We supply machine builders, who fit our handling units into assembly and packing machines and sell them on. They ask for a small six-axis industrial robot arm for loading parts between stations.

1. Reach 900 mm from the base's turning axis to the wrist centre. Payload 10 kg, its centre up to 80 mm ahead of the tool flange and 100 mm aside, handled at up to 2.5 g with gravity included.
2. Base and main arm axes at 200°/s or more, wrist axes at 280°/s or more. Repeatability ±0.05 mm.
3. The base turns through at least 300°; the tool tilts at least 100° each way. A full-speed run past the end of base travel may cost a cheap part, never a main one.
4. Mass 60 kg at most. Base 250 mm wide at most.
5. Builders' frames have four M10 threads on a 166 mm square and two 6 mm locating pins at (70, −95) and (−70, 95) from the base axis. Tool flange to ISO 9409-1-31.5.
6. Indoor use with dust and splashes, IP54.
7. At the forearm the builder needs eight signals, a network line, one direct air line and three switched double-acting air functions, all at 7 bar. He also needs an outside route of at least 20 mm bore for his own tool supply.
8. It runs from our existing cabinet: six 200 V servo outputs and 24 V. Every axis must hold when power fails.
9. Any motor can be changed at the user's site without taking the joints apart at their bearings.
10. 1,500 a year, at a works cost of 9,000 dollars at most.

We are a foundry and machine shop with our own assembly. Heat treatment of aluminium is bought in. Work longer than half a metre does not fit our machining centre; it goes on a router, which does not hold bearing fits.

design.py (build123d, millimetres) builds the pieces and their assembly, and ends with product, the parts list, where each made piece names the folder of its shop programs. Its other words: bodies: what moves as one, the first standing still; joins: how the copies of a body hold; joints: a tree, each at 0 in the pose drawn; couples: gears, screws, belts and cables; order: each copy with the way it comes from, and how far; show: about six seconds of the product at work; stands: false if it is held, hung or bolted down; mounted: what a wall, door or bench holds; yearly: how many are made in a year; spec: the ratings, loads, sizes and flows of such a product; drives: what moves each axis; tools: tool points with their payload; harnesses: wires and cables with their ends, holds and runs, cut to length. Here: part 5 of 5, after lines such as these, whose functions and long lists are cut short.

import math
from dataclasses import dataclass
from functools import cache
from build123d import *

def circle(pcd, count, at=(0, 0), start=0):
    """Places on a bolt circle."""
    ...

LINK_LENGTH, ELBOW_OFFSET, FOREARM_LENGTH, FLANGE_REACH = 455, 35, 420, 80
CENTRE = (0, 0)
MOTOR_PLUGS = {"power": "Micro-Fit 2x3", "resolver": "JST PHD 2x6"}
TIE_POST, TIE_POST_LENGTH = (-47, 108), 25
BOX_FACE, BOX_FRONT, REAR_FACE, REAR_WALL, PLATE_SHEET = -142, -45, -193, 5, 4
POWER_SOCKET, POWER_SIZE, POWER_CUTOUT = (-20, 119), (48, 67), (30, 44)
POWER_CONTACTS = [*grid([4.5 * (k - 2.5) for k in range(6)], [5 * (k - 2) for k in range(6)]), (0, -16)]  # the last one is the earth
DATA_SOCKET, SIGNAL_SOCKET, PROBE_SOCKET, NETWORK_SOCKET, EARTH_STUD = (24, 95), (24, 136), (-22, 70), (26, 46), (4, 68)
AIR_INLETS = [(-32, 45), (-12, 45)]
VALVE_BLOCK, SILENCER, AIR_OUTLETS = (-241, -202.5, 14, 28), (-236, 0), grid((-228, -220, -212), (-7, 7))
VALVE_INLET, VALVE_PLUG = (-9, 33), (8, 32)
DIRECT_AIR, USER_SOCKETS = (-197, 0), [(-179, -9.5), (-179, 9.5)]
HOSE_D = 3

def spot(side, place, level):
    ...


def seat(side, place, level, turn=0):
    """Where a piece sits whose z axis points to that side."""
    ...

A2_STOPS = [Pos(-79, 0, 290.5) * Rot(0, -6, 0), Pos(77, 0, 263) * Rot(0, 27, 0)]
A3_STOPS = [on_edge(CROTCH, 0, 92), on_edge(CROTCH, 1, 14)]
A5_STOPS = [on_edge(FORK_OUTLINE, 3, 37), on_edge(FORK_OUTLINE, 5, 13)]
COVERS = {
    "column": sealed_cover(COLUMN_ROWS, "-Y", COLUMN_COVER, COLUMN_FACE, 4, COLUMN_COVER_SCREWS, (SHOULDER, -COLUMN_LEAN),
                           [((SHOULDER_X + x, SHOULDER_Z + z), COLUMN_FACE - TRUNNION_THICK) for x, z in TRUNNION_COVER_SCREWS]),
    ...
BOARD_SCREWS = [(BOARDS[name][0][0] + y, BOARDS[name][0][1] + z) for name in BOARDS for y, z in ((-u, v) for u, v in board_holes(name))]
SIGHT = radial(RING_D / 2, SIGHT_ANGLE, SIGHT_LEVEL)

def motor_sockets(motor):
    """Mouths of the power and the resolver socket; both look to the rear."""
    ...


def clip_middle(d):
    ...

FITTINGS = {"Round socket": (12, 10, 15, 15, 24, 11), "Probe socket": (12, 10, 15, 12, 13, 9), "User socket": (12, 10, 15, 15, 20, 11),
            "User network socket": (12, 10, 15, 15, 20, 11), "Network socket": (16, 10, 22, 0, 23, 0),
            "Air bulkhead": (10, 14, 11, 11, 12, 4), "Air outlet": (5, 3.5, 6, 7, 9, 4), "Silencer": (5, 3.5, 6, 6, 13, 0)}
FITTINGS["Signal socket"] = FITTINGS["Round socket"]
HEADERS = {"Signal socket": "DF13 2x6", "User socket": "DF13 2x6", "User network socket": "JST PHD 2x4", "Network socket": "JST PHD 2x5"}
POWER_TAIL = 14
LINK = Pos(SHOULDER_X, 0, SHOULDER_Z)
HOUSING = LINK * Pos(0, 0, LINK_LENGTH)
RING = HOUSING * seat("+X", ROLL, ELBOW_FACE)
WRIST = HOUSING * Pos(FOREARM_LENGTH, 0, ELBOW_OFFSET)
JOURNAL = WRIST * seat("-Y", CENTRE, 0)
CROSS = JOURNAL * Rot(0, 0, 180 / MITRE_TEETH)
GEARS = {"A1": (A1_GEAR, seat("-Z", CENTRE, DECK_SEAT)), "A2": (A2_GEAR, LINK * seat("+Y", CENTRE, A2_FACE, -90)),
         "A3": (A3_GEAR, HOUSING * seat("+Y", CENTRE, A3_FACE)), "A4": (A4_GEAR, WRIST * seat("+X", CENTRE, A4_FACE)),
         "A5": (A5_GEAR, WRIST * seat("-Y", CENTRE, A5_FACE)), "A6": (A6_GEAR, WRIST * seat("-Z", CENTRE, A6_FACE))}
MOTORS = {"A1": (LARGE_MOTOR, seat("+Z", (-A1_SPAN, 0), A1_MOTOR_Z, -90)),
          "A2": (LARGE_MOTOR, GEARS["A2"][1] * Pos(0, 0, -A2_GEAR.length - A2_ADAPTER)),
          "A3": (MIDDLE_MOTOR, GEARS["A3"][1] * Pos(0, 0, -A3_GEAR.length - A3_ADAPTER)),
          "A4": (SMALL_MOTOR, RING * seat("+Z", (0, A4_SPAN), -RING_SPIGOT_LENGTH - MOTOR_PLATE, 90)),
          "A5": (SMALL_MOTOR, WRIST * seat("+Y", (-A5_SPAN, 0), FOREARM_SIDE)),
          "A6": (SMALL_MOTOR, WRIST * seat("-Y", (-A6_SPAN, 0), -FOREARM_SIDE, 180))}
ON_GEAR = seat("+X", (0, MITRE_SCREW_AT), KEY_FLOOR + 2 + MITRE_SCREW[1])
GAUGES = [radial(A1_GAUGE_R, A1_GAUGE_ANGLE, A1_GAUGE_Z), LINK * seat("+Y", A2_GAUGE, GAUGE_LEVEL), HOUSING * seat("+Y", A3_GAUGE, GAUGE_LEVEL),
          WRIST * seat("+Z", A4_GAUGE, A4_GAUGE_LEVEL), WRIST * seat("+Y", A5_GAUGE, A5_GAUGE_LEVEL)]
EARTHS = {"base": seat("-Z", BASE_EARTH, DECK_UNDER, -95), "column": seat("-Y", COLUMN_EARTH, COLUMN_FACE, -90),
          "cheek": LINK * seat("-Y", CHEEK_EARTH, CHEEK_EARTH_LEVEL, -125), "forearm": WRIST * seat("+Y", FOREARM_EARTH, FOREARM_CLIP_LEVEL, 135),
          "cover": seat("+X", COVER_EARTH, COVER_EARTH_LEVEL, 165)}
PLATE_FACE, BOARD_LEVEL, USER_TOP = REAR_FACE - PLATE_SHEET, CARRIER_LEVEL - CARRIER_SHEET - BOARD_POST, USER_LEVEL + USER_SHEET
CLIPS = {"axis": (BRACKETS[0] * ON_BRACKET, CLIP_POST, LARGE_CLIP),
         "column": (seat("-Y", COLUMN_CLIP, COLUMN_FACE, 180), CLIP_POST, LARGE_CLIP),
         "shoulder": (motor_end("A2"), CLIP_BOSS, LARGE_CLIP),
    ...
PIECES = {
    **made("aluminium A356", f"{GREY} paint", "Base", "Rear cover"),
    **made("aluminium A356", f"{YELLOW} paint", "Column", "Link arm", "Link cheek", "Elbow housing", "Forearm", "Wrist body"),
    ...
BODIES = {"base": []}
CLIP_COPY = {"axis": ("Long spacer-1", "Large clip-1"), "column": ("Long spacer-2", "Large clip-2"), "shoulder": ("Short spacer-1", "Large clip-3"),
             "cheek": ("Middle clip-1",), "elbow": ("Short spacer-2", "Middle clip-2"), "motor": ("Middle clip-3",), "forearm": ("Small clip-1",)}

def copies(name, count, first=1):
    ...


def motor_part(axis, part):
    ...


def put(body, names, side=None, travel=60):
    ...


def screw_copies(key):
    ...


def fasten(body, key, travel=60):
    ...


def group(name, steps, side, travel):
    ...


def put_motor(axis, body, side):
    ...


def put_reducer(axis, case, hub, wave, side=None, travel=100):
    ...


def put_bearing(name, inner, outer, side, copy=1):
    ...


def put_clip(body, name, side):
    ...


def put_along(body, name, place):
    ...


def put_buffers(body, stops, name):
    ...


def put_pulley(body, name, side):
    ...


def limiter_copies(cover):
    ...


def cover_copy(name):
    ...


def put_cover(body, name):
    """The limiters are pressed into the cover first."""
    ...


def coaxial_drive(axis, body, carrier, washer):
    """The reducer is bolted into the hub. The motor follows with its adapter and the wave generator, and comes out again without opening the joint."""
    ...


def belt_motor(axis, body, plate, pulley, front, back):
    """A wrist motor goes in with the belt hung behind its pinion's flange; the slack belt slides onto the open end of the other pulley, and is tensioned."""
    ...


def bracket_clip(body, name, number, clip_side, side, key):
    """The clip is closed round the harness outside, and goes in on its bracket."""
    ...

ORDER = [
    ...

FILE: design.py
    *group("column", [put("column", "Column-1"), put("column", "Wear ring-1", "-Z"), put("column", "A1 sleeve-1", "-Z"), put_reducer("A1", "column", "base", "A1 input", "-Z"),
                      fasten("column", "A1 case", 110), *put_pulley("A1 input", "A1 wheel-1", "-Z")], "+Z", 120),
    fasten("base", "A1 hub", 200), put("base", copies("Motor post", 4), "-Z", 200),
    # With the jack screws drawn back, the slack belt slides onto the open end of the wheel as the motor rises
    *group("A1 motor", [put("base", "A1 motor plate-1"), fasten("base", "A1 jack"), *put_motor("A1", "base", "-Z"), *put_pulley("A1 rotor", "A1 pinion-1", "+Z"),
                        put("base", "A1 belt-1", "+Z")], "-Z", 180),
    put("base", copies("Disc spring pack", 4), "-Z", 160), put("base", copies("Shoulder screw", 4), "-Z", 160),
    *put_buffers("column", A2_STOPS, "A2 buffer"), put("link arm", "Link arm-1", "+Z", 200), *put_buffers("link arm", A3_STOPS, "Buffer"),
    *coaxial_drive("A2", "link arm", "column", "End washer-1"),
    put("column", "A2 pressure ring-1", "+Y"), fasten("column", "A2 hub"),
    put_bearing("A2", "column", "link arm", "-Y"), put("column", "Trunnion-1", "-Y"), fasten("column", "trunnion"),
    *group("elbow", [put("elbow", "Elbow housing-1"), *coaxial_drive("A3", "elbow", "link arm", "End washer-2"), put_bearing("A3", "link arm", "elbow", "-Y")], "-Y", 220),
    put("link arm", copies("Cheek dowel", 2), "-Y"), put("link arm", "Link cheek-1", "-Y"), fasten("link arm", "cheek"),
    put("link arm", "A3 pressure ring-1", "+Y"), fasten("link arm", "A3 hub"),
    put("elbow", "Ring dowel-1", "+X"),
    *group("A4 drive", [put("elbow", "A4 ring-1"),
                        *group("A4 gear", [put_reducer("A4", "elbow", "forearm", "A4 input"), *put_pulley("A4 input", "A4 wheel-1", "-X")], "+X", 100),
                        fasten("elbow", "A4 case"), put("elbow", "A4 belt-1", "-X"),
                        *group("A4 motor", [put("elbow", "A4 motor plate-1"), *put_motor("A4", "elbow", "-X"), *put_pulley("A4 rotor", "Wrist pulley-1", "+X")], "-X", 110),
                        fasten("elbow", "A4 plate", 100), put_along("elbow", screw_copies("sight"), RING * SIGHT)], "+X", 120),
    fasten("elbow", "A4 ring"),
    *group("forearm", [put("forearm", "Forearm-1"), put("forearm", "A4 seal-1", "-X"), put("forearm", "A4 sleeve-1", "-X"),
                       *put_buffers("forearm", A5_STOPS, "Wrist buffer")], "+X", 80),
    fasten("forearm", "A4 hub", 350), put("forearm", "Root plug-1", "+X", 130),
    *group("wrist body", [put("wrist", "Wrist body-1"), put("wrist", copies("A5 dowel", 2), "+Y")], "+X", 110),
    put_reducer("A5", "forearm", "wrist", "A5 input", "+Y"), fasten("forearm", "A5 case"), put("wrist", "A5 pressure ring-1", "-Y", 100), fasten("wrist", "A5 hub", 100),
    *group("A6 gear", [put_reducer("A6", "wrist", "flange", "A6 input"), put("A6 input", "Mitre gear-1", "+Z"), put("A6 input", "Set screw-1", "+X")], "-Z", 90),
    fasten("wrist", "A6 case"), *group("flange", [put("flange", "Tool flange-1"), put("flange", copies("Flange dowel", 2), "+Z")], "-Z", 60),
    fasten("flange", "A6 hub"), put("wrist", "A6 seal-1", "-Z"),
    put_bearing("A5", "wrist", "forearm", "-Y"),
    # Each bearing is pressed on by its inner ring, with the shaft's tip backed up; the outer rings slide into the journal
    *group("journal", [put("wrist", "Wrist journal-1"),
                       *group("shaft", [put("cross shaft", "Cross shaft-1"), put_bearing("Shaft", "cross shaft", "wrist", "-Y"), put("cross shaft", "Shaft spacer-1", "-Y")], "+Y", 80),
                       put_bearing("Shaft", "cross shaft", "wrist", "-Y", 2), put("cross shaft", copies("Key", 2), "+X"), *put_pulley("cross shaft", "Wrist pulley-4", "-Y"),
                       put("cross shaft", "Mitre gear-2", "+Y"), put_along("cross shaft", "Set screw-2", CROSS * ON_GEAR)], "-Y", 70),
    fasten("wrist", "journal"), *put_pulley("A5 input", "Wrist pulley-3", "+Y"),
    *group("boards", [put("base", "Board carrier-1"), put("base", "Tie post-1", "+X"), put("base", copies("Board standoff", len(BOARD_SCREWS)), "-X"),
                      put("base", ["Resolver board-1", "Valve board-1", "Memory board-1"], "-X"), fasten("base", "boards")], "-X", 60),
    fasten("base", "carrier"),
    # The harness is drawn in here, one plug behind the other; then its clips are closed and its earths screwed down
    *bracket_clip("base", "axis", 1, "-X", "-Z", "bracket"), fasten("base", "base earth", 170), *put_clip("column", "column", "-Y"), fasten("column", "column earth"),
    *bracket_clip("link arm", "motor", 2, "+Z", "-Y", "motor bracket"), *put_clip("link arm", "shoulder", "-Y"),
    {"group": "cheek clip", "steps": [put("link arm", "Clip strip-1"), *put_clip("link arm", "cheek", "-Y")]},
    {"put": ["@cheek clip"], "path": [[0, 0, 54], [0, -4, 0], [0, 0, 6], [0, -60, 0]]}, fasten("link arm", "clip strip"), fasten("link arm", "cheek earth"), *put_clip("elbow", "elbow", "-Y"),
    {**put("forearm", "Small clip-1"), "from": [0, 1, 0.25], "travel": 100}, fasten("forearm", "forearm clip", 100), fasten("forearm", "forearm earth", 100),
    *belt_motor("A5", "forearm", "Wrist motor plate-1", "Wrist pulley-2", "+Y", "-Y"),
    *belt_motor("A6", "forearm", "Wrist motor plate-2", "Wrist pinion-1", "-Y", "+Y"),
    put("forearm", "User gasket-1", "+Z"),
    *group("user plate", [put("forearm", "User plate-1"), put("forearm", "Port gasket-1", "-Z"), put("forearm", "Valve block-1", "-Z"), fasten("forearm", "valves"),
                          put("forearm", [*copies("Air outlet", 6), "Silencer-1", "Air bulkhead-3", "User socket-1", "User network socket-1"], "+Z")], "+Z", 60),
    fasten("forearm", "user plate"), put("base", "Rear gasket-1", "-X"),
    *group("rear cover", [put("base", "Rear cover-1"), fasten("base", "cover earth")], "-X", 60), fasten("base", "rear cover"), put("base", "Connector gasket-1", "-X"),
    *group("connectors", [put("base", "Connector plate-1"),
                          put("base", ["Power socket-1", "Round socket-1", "Signal socket-1", "Probe socket-1", "Network socket-1", *copies("Air bulkhead", 2)], "-X"),
                          fasten("base", "power socket"), fasten("base", "earth"),
                          *[put("base", copy, "-X") for copy in ("Earth nut-1", "Earth washer-1", "Earth washer-2", "Earth nut-2")]], "-X", 60),
    fasten("base", "connector plate"), put("base", "Floor gasket-1", "-Z"), put("base", "Floor plate-1", "-Z"), fasten("base", "floor"),
    *put_cover("column", "column"), *put_cover("column", "shoulder"), *put_cover("link arm", "teardrop"), *put_cover("link arm", "elbow"),
    *put_cover("forearm", "long"), *put_cover("forearm", "short"),
    put("base", "Stop pin-1", "+Z"), put("base", "Stop block-1", "+Z"), fasten("base", "stop"), put("base", "A1 buffer-1", "+Z"),
    put("base", "Stop washer-1", "+Z"), fasten("base", "stop buffer"),
    put("base", "Gauge block-1", "+Z", 40), fasten("base", "gauge block"),
    *[put_along(body, f"Gauge cartridge-{k}", GAUGES[k - 1]) for k, body in enumerate(("base", "column", "link arm", "forearm", "forearm"), 1)],
    put("column", "Column rail-1", "+Y"), fasten("column", "column rail"), put("column", "Clamp half-1", "+Y"), put("column", "Column conduit-1", "+Y"),
    put("column", "Clamp half-4", "+Y"), fasten("column", "column clamps"),
    put("link arm", ["Lower rail post-1", "Middle rail post-1", "Upper rail post-1"], "+Y", 120),
    *group("rail", [put("link arm", "Link rail-1"), put("link arm", "End holder-1", "+Z"), fasten("link arm", "holder")], "+Y", 100),
    fasten("link arm", "link rail"), put("link arm", copies("Clamp half", 2, 2), "+Y"), put("link arm", "Link conduit-1", "+Y", 100),
    put("link arm", copies("Clamp half", 2, 5), "+Y"), fasten("link arm", "link clamps"),
]
PRESSED = [
    # Dowels (m6), lip seals and the end cap bring their own oversize, and are drawn at nominal size
    ("Cheek dowel-1", "Link arm-1"), ("Cheek dowel-2", "Link arm-1"), ("Flange dowel-1", "Tool flange-1"), ("Ring dowel-1", "Elbow housing-1"),
    ("A5 dowel-1", "Wrist body-1"), ("A5 dowel-2", "Wrist body-1"), ("Flange dowel-2", "Tool flange-1"),
    ("A1 seal-1", "Base-1"), ("A6 seal-1", "Wrist body-1"), ("Root plug-1", "Forearm-1"),
    ("Wear ring-1", "Column-1"), ("A2 bearing outer-1", "Link arm-1"), ("A3 bearing outer-1", "Elbow housing-1"), ("A5 bearing outer-1", "Forearm-1"),
    *[(ring, "Cross shaft-1") for ring in copies("Shaft bearing inner", 2)],
    *[(limiter, cover_copy(name)) for name in COVERS for limiter in limiter_copies(name)],
]

# ---- Wiring. The cabinet holds the supplies, the six servo drives and the two-channel stop circuit,
# which takes the drives' power away and drops the brakes.
# Motors: three phases 200 V from each drive, through the power socket; A1, A2 4.4 A (13 A peak), A3 2.6 A (8 A), A4 to A6 1 A (3 A)
# Brakes: 24 V, 0.4 A each, from the drives' brake outputs, through the power socket
# Logic: 24 V, 0.7 A from the cabinet (fused 2 A), with RS-485, through the data socket to the resolver board, which makes 12 V and 3.3 V
# Resolvers and winding thermistors: resolver board J1 to J6; mastering probe: J8; memory board: J9
# Valves: 24 V, 42 mA each, from the valve board, which hangs on J10
# Earth: a welded splice joins the power socket's earth contact to the outside stud, the rear cover, the base, the column, the link arm and the forearm,
# each with a wire and a screw of its own. The elbow housing has the earth wires of its two motors, through bare machined faces
# Every signal that runs with the motor wires is a screened pair. The resolvers' screens end on their board, whose plated screw holes take them to the base
# User signals, network (RJ45 1, 2, 3, 6 to D-coded 1, 3, 2, 4) and one air line pass straight from the rear plate to the forearm
PHASES = {"A1": (20, 4.4), "A2": (20, 4.4), "A3": (22, 2.6), "A4": (24, 1), "A5": (24, 1), "A6": (24, 1)}  # AWG, amps
POWER_PINS = [(POWER_SOCKET[0] + y, POWER_SOCKET[1] + z) for y, z in POWER_CONTACTS]
A4_COUPLINGS, A4_COUPLING_LEVEL = {"power": (6, 35), "resolver": (-7, 35)}, -45
SCREENED = {"kind": "2x0.08 screened twisted pair, PTFE robot cable", "d": 1.6}
HOSE = {"kind": "polyurethane robot hose 3x2, for torsion, 10 bar at 30 C, 7 bar at 60 C", "d": HOSE_D}
COLOURS = ("white", "brown", "green", "yellow", "grey", "pink", "blue", "red")


def wire_end(copy, by, place, **more):
    return {"on": copy, "by": by, "at": list(place.position), "out": list(place.z_axis.direction), "row": list(place.x_axis.direction), **more}


def motor_ends(axis):
    motor, place = MOTORS[axis]
    return {f"{axis} {use}": wire_end(motor_part(axis, "stator"), plug, place * Pos(mouth) * Rot(180, 0, 0), keyed="labelled")
            for use, plug, mouth in zip(MOTOR_PLUGS, MOTOR_PLUGS.values(), motor_sockets(motor))}


def coupling(use, side):
    """The A4 motor goes in with its leads plugged; they couple to the harness on top of the A3 motor."""  # the tie that holds them there is not drawn
    return wire_end(motor_part("A3", "brake"), MOTOR_PLUGS[use], HOUSING * seat(side, A4_COUPLINGS[use], A4_COUPLING_LEVEL), keyed="labelled")


def socket_end(copy, place, poles=0):
    """The header, the solder cups or the hose end behind a panel fitting."""
    tail = place * seat("-Z", CENTRE, -FITTINGS[copy[:-2]][1])
    if copy[:-2] in HEADERS:
        return wire_end(copy, HEADERS[copy[:-2]], tail, keyed="labelled")
    pins = {str(k): list((tail * Pos(*p)).position) for k, p in enumerate(circle(7, poles), 1)}
    return wire_end(copy, "solder", tail, pins=pins) if poles else wire_end(copy, "fitting", tail)


def board_end(name, number):
    return {"board": f"{name} board-1", "ref": f"J{number}", "keyed": "labelled leads, each cut to reach its own socket"}


def clip_hold(name):
    place, post, d = CLIPS[name]
    return {"by": CLIP_COPY[name][-1], "at": list((place * Pos(0, 0, post) * Pos(clip_middle(d))).position), "along": list(place.y_axis.direction),
            "after": screw_copies(f"{name} clip")[0]}


def motor_wires(axis, start, end, first=0):
    gauge, amps = PHASES[axis]
    cores = [("U", gauge, "brown", amps), ("V", gauge, "black", amps), ("W", gauge, "grey", amps), ("PE", gauge, "green-yellow", 0),
             ("BRAKE+", 26, "red", 0.4), ("BRAKE-", 26, "blue", 0.4)]
    return [["PE" if net == "PE" else f"{axis}_{net}", f"{start}.{first + pin}", f"{end}.{pin}", f"AWG{awg} PTFE 600 V {colour}", load]
            for pin, (net, awg, colour, load) in enumerate(cores, 1)]


def pair(start, end, cores, drain, amps=0.05):
    """A screened twisted pair; each core, and the drain wire, is its net and its two pins."""
    wires = zip([*cores, drain], ("white", "brown", "drain"))
    return {**SCREENED, "from": start, "to": end, "cores": [[net, str(a), str(b), colour, amps] for (net, a, b), colour in wires]}


def four_pairs(start, end, nets, screen, amps=0.05):
    """Pins 1 to 8 take the cores, and 9 to 12 the drain wires."""
    cores = [(net, pin, pin) for pin, net in enumerate([*nets, *[screen] * 4], 1)]
    return [pair(start, end, cores[2 * k:2 * k + 2], cores[8 + k], amps) for k in range(4)]


def resolver_pairs(k, start, end):
    return four_pairs(start, end, f"EXC GND SIN{k} MID COS{k} MID TEMP{k} GND".split(), "SCREEN")


def singles(start, end, nets, amps):
    return [[net, f"{start}.{k}", f"{end}.{k}", f"AWG26 PTFE {COLOURS[k - 1]}", amps] for k, net in enumerate(nets, 1)]


def jumper(name, start, end, route, nets, amps):
    return {"name": name, "after": "@boards", "ends": {"a": start, "b": end}, "runs": [{"via": ["a", *route, "b"], "cover": "twisted"}],
            "wires": singles("a", "b", nets, amps)}


BUS = ("+24V", "BUS_A", "BUS_B", "GND")
HARNESSES = [
    {"name": "Arm", "after": "@boards",
     "ends": {"power": wire_end("Power socket-1", "ferrule", seat("+X", POWER_SOCKET, PLATE_FACE + POWER_TAIL),
                                pins={str(k): [PLATE_FACE + POWER_TAIL, *p] for k, p in enumerate(POWER_PINS, 1)}),
              "star": {"by": "splice", "at": [-158, -20, 108], "along": [0, 1, 0]},
              "earth": wire_end(screw_copies("earth")[0], "ring M4", Location(Plane(spot("+X", EARTH_STUD, REAR_FACE), (1, 0, 0), (0, 0, 1)))),
              **{f"{name} earth": wire_end(screw_copies(f"{name} earth")[0], "ring M4", place * Location(Plane((0, 0, 0), (0, 0, 1), (1, 0, 0))))
                 for name, place in EARTHS.items()},
              "signals": socket_end("Signal socket-1", seat("-X", SIGNAL_SOCKET, PLATE_FACE)),
              "network": socket_end("Network socket-1", seat("-X", NETWORK_SOCKET, PLATE_FACE)),
              **{f"air {k}": socket_end(f"Air bulkhead-{k}", seat("-X", p, PLATE_FACE)) for k, p in enumerate(AIR_INLETS, 1)},
              **{f"J{k}": board_end("Resolver", k) for k in range(1, 7)}, "valve board": board_end("Valve", 2),
              **{name: end for axis in MOTORS for name, end in motor_ends(axis).items()},
              **{f"A4 {use}": {**coupling(use, "-Y"), "mates": f"A4 {use} lead.b"} for use in MOTOR_PLUGS},
              "user signals": socket_end("User socket-1", WRIST * seat("+Z", USER_SOCKETS[0], USER_TOP)),
              "user network": socket_end("User network socket-1", WRIST * seat("+Z", USER_SOCKETS[1], USER_TOP)),
              "user air": socket_end("Air bulkhead-3", WRIST * seat("+Z", DIRECT_AIR, USER_TOP)),
              "valve air": wire_end("Valve block-1", "fitting", WRIST * seat("+X", VALVE_INLET, VALVE_BLOCK[1])),
              "valves": wire_end("Valve block-1", "JST PH 4", WRIST * seat("+X", VALVE_PLUG, VALVE_BLOCK[1]))},
     "holds": {**{name: clip_hold(name) for name in CLIPS}, "rear": {"tie": "Tie post-1", "at": [-108, TIE_POST[0] - 11, TIE_POST[1]], "along": [1, 0, 0]},
               "fan": {"at": [-162, -48, 84], "along": [-0.3, 0.6, -0.7]}, "wrist fan": {"at": [215, 18, 856], "along": [1, 0, 0]}},
     "runs": [
         # The trunk twists in the sleeves of A1 and A4, and bends across the motor ends at A2 and A3. There its fine-stranded cores lie loose and greased,
         # so that each works by its own diameter. 198 mm lie along A1 and 164 along A4: 860 and 1130 degrees a metre at the ends of travel.
         # There the two hoses are wound round the cores at 45 degrees, which halves their twist; they are drawn straight
         # The harness unplugs at both ends, and is changed whole
         {"via": ["rear", 205, [-72, -60, 96], [-44, -58, 56], [-16, -44, 24], [0, -14, 22], "axis"], "cover": "braid"},
         ["axis", 398, [0, 0, 225], [0, 0, 248], [-18, 8, 272], [-42, -18, 272], [-22, -56, 260], [10, -82, 270], "column"],
         ["column", 129, [30, -92, 365], "shoulder"],
         ["shoulder", 99, [12, -78, 451], "motor"],
         {"via": ["motor", 290, [14, 12, 474], [12, -2, 540], [11, -22, 600], [12, -55, 655], "cheek"], "cover": "braid"},
         ["cheek", 196, [6, -77, 780], [0, -80, 820], "elbow"],
         ["elbow", 337, [65, -70, 867], [67, -50, 872], [68, -20, 882], [84, -1, 889], [115, 0, 890], [175, 0, 890], [248, 0, 890], [266, -14, 875], [246, -28, 860], "forearm"],
         ["forearm", 80, [194, -16, 858], [194, 8, 856], "wrist fan"],
         ["axis", 170, [12, -10, 38], [38, -26, 62], [58, -28, 112], [57, -24, 146], "base earth"],
         ["cheek", 70, [22, -74, 722], [29, -72, 745], "cheek earth"], ["forearm", 45, [196, -31, 857], [184, -33, 860], "forearm earth"],
         ["rear", 195, [-70, -49, 92], [-30, -42, 45], [-22, -10, 26], [-29, 5, 38], "A1 power"],
         ["rear", 160, [-74, -47, 92], [-38, -40, 50], [-30, -18, 38], "A1 resolver"],
         ["column", 75, [8, -92, 276], [-10, -86, 262], "column earth"],
         ["shoulder", 135, [26, -82, 445], [56, -70, 439], [75, -66, 412], [71, -56, 395], "A2 power"],
         ["shoulder", 128, [20, -84, 446], [54, -70, 442], [72, -58, 416], "A2 resolver"],
         ["elbow", 104, [66, -72, 856], [58, -58, 830], [36, -55, 819], [20, -46, 820], "A3 power"],
         ["elbow", 92, [67, -72, 855], [58, -55, 829], [36, -45, 820], "A3 resolver"],
         ["elbow", 64, [62, -75, 872], [50, -70, 888], [34, -60, 890], "A4 power"],
         ["elbow", 82, [62, -74, 873], [46, -70, 892], [24, -60, 891], "A4 resolver"],
         ["wrist fan", 110, [245, 0, 856], [266, -26, 860], [284, -22, 866], "A5 power"],
         ["wrist fan", 122, [245, 2, 854], [275, -26, 854], [296, -20, 864], "A5 resolver"],
         ["wrist fan", 155, [290, 20, 850], [330, 29, 858], [347, 22, 865], "A6 power"],
         ["wrist fan", 142, [290, 22, 854], [325, 24, 862], [336, 15, 866], "A6 resolver"],
         ["wrist fan", 112, [252, 20, 868], [266, 12, 896], [266, -6, 914], "user signals"], ["wrist fan", 104, [254, 22, 868], [266, 16, 905], "user network"],
         ["wrist fan", 102, [240, 22, 870], [248, 18, 898], [248, 3, 916], "user air"],
         ["wrist fan", 125, [246, 22, 872], [254, 16, 903], [260, 2, 917], [253, -9, 922], "valve air"], ["wrist fan", 108, [246, 24, 874], [257, 18, 910], "valves"],
         ["rear", 125, [-140, -62, 125], [-155, -42, 135], "power"], ["rear", 80, [-140, -56, 108], "star"],
         ["star", 70, [-170, 4, 100], [-184, 4, 90], "earth"], ["star", 85, [-160, 20, 112], "cover earth"],
         ["rear", 165, [-150, -52, 108], [-160, -5, 100], [-165, 20, 125], "signals"],
         ["rear", 170, [-150, -60, 95], [-168, -30, 72], [-168, 18, 52], "network"],
         ["rear", 142, [-140, -64, 95], [-152, -54, 62], [-165, -36, 47], "air 1"], ["rear", 150, [-145, -62, 98], [-160, -44, 72], [-164, -18, 50], "air 2"],
         ["rear", 100, [-145, -60, 125], [-158, -45, 148], "valve board"], ["rear", 75, [-145, -58, 106], "fan"],
         ["fan", 110, [-166, 20, 66], "J1"], ["fan", 95, [-165, 8, 66], "J2"], ["fan", 85, [-164, -4, 66], "J3"],
         ["fan", 70, [-163, -16, 65], "J4"], ["fan", 55, [-162, -27, 64], "J5"], ["fan", 46, [-161, -36, 64], "J6"]],
     "wires": [*[wire for k, axis in enumerate(MOTORS) for wire in motor_wires(axis, "power", f"{axis} power", 6 * k)],
               *[["PE", "star.1", end, "1.5 mm2 flex green-yellow"] for end in (f"power.{len(POWER_PINS)}", "earth.1")],
               *[["PE", "star.1", f"{name} earth.1", "AWG20 PTFE 600 V green-yellow"] for name in EARTHS],
               *singles("valve board", "valves", ("COIL", "V1", "V2", "V3"), 0.13)],
     "cables": [*[cable for k in range(1, 7) for cable in resolver_pairs(k, f"J{k}", f"A{k} resolver")],
                *four_pairs("signals", "user signals", [f"USER{k}" for k in range(1, 9)], "SHELL", 0.5),
                pair("network", "user network", [("TD+", 1, 1), ("TD-", 2, 3)], ("SHELL", 9, 7)),
                pair("network", "user network", [("RD+", 3, 2), ("RD-", 6, 4)], ("SHELL", 10, 8)),
                {**HOSE, "from": "air 1", "to": "valve air"}, {**HOSE, "from": "air 2", "to": "user air"}]},
    {"name": "A4 power lead", "after": "@A4 drive", "ends": {"a": {**motor_ends("A4")["A4 power"], "after": "@A4 motor"}, "b": coupling("power", "+Y")},
     "runs": [["a", 44, [38, -25, 905], "b"]], "wires": motor_wires("A4", "a", "b")},
    {"name": "A4 resolver lead", "after": "@A4 drive", "ends": {"a": {**motor_ends("A4")["A4 resolver"], "after": "@A4 motor"}, "b": coupling("resolver", "+Y")},
     "runs": [["a", 72, [36, -23, 919], [20, -24, 902], "b"]], "cables": resolver_pairs(4, "a", "b")},
    jumper("Data lead", socket_end("Round socket-1", seat("-X", DATA_SOCKET, PLATE_FACE), 4), board_end("Resolver", 7), [95, [-168, 48, 112]], BUS, 0.7),
    jumper("Probe lead", socket_end("Probe socket-1", seat("-X", PROBE_SOCKET, PLATE_FACE), 4), board_end("Resolver", 8), [95, [-168, -5, 92]],
           ("+24V", "NOTCH", "TOUCH", "GND"), 0.05),
    jumper("Memory lead", board_end("Resolver", 9), board_end("Memory", 1), [50, [-160, 34, 130]], ("+3V3", "SDA", "SCL", "GND"), 0.02),
    jumper("Valve bus lead", board_end("Resolver", 10), board_end("Valve", 1), [60, [-162, 10, 135]], BUS, 0.3),
]

def hinge(name, on, moves, place, travel=None, posed=0):
    """A hinge about the z axis of a place; travel is the controller's, posed the axis' angle as drawn."""
    joint = {"name": name, "type": "hinge", "on": on, "moves": moves, "at": list(place.position), "axis": [round(v) for v in place.z_axis.direction]}
    return {**joint, "range": [end - posed for end in travel]} if travel else joint


def strain_wave(axis, follows, ratio):
    output = "circular spline" if axis == "A1" else "flexspline"
    return {"follows": follows, "drive": axis, "ratio": ratio, "between": [f"{axis} wave generator-1", f"{axis} {output}-1"], "unit": True}


def belt(axis, drive, pinion, wheel):
    return {"follows": f"{axis} rotor", "drive": drive, "between": [pinion, wheel], "belt": f"{axis} belt-1"}


def drive(axis, rated, peak, speed):
    return {"joint": axis, "by": [motor_part(axis, "stator"), motor_part(axis, "rotor")], "rated": rated, "peak": peak, "speed": speed, "brake": True}


product = {
    "name": "Six-axis industrial robot arm, 900 mm, 10 kg",
    "yearly": 1500,
    "pieces": PIECES,
    "bodies": BODIES,
    "joins": [*[[*pair, "press"] for pair in PRESSED], *[["Link conduit-1", half, "clamp"] for half in copies("Clamp half", 2, 5)]],
    "joints": [
        hinge("A1", "base", "column", GEARS["A1"][1], (-170, 170)),
        hinge("A2", "column", "link arm", LINK * seat("+Y", CENTRE, 0), (-190, 45), -90),  # with A1 beyond 148 degrees the controller holds it to 39, clear of the A1 stop
        hinge("A3", "link arm", "elbow", HOUSING * seat("+Y", CENTRE, 0), (-120, 156), 90),
        hinge("A4", "elbow", "forearm", GEARS["A4"][1], (-185, 185)),
        hinge("A5", "forearm", "wrist", WRIST * seat("+Y", CENTRE, 0), (-120, 120), 90),
        hinge("A6", "wrist", "flange", GEARS["A6"][1], (-350, 350)),
        *[hinge(f"{axis} rotor", on, f"{axis} rotor", MOTORS[axis][1]) for axis, on in zip(MOTORS, ("base", "link arm", "elbow", "elbow", "forearm", "forearm"))],
        *[hinge(f"{axis} input", on, f"{axis} input", GEARS[axis][1]) for axis, on in (("A1", "base"), ("A4", "elbow"), ("A5", "forearm"), ("A6", "wrist"))],
        hinge("cross shaft", "wrist", "cross shaft", JOURNAL),
    ],
    "couples": [
        strain_wave("A1", "A1 input", 81), belt("A1", "A1 input", "A1 pinion-1", "A1 wheel-1"),
        strain_wave("A2", "A2 rotor", 120), strain_wave("A3", "A3 rotor", 120),
        strain_wave("A4", "A4 input", -50), belt("A4", "A4 input", "Wrist pulley-1", "A4 wheel-1"),
        strain_wave("A5", "A5 input", 100), belt("A5", "A5 input", "Wrist pulley-2", "Wrist pulley-3"),
        strain_wave("A6", "A6 input", -80), {"follows": "cross shaft", "drive": "A6 input", "ratio": -1, "between": ["Mitre gear-2", "Mitre gear-1"]},
        belt("A6", "cross shaft", "Wrist pinion-1", "Wrist pulley-4"),  # tilting A5 turns this belt too, and the controller makes up for it
    ],
    # Rated: the motor's torque x ratio (101, 120, 120, 90, 100, 67) x efficiency (0.74, 0.8, 0.8, 0.73, 0.69, 0.56), and on A6 the gear's own rating.
    # The gears allow 217, 281, 140, 34, 34 and 14 Nm on average, and repeated peaks of 395, 459, 217, 56, 57 and 30
    "drives": [drive("A1", 180, 390, 300), drive("A2", 230, 450, 225), drive("A3", 125, 215, 225),
               drive("A4", 21, 50, 381), drive("A5", 22, 50, 311), {**drive("A6", 10, 30, 492), "with": "A5"}],
    # With its centre 80 mm off the flange and 100 mm aside, the most allowed, the payload asks 18.5 Nm of A5 and 9.8 of A6; at 2.5 g, 47 and 25
    "tools": [{"on": "Tool flange-1", "at": list((WRIST * Pos(0, 0, -FLANGE_REACH)).position), "payload_kg": 10}],
    "harnesses": HARNESSES,
    "order": ORDER,
    "show": [
        {"move": {"A1": 40, "A2": 35, "A3": 5, "A5": -40, "A6": 40}, "seconds": 1.2},
        {"move": {"A2": 47, "A3": 3, "A5": -50}, "seconds": 0.6},
        {"move": {"A2": 15, "A3": 0, "A5": -15}, "seconds": 0.7},
        {"move": {"A1": -70, "A2": 25, "A3": -35, "A4": 90, "A5": -45, "A6": -320}, "seconds": 1.8},
        {"move": {"A4": -60, "A5": -135}, "seconds": 0.9},
        {"move": {"A1": 0, "A2": 0, "A3": 0, "A4": 0, "A5": 0, "A6": 0}, "seconds": 1.3},
    ],
    "stands": False,
    "mounted": ["Base-1"],
    "spec": {"grams": 52000, "ip": 54, "volts": 200, "mates": [["Tool flange-1", "PCD 31.5"]],
             "loads": [{"on": "Tool flange-1", "newtons": 250}, {"on": "End holder-1", "newtons": 150, "way": [0, 1, 0]}],  # 10 kg at 2.5 g; a hand's pull
             "flows": [{"of": "air", "bar": 7, "in": [PLATE_FACE - 8, *AIR_INLETS[1]], "out": list((WRIST * Pos(*DIRECT_AIR, USER_TOP + 8)).position), "bore": 2}]},
}
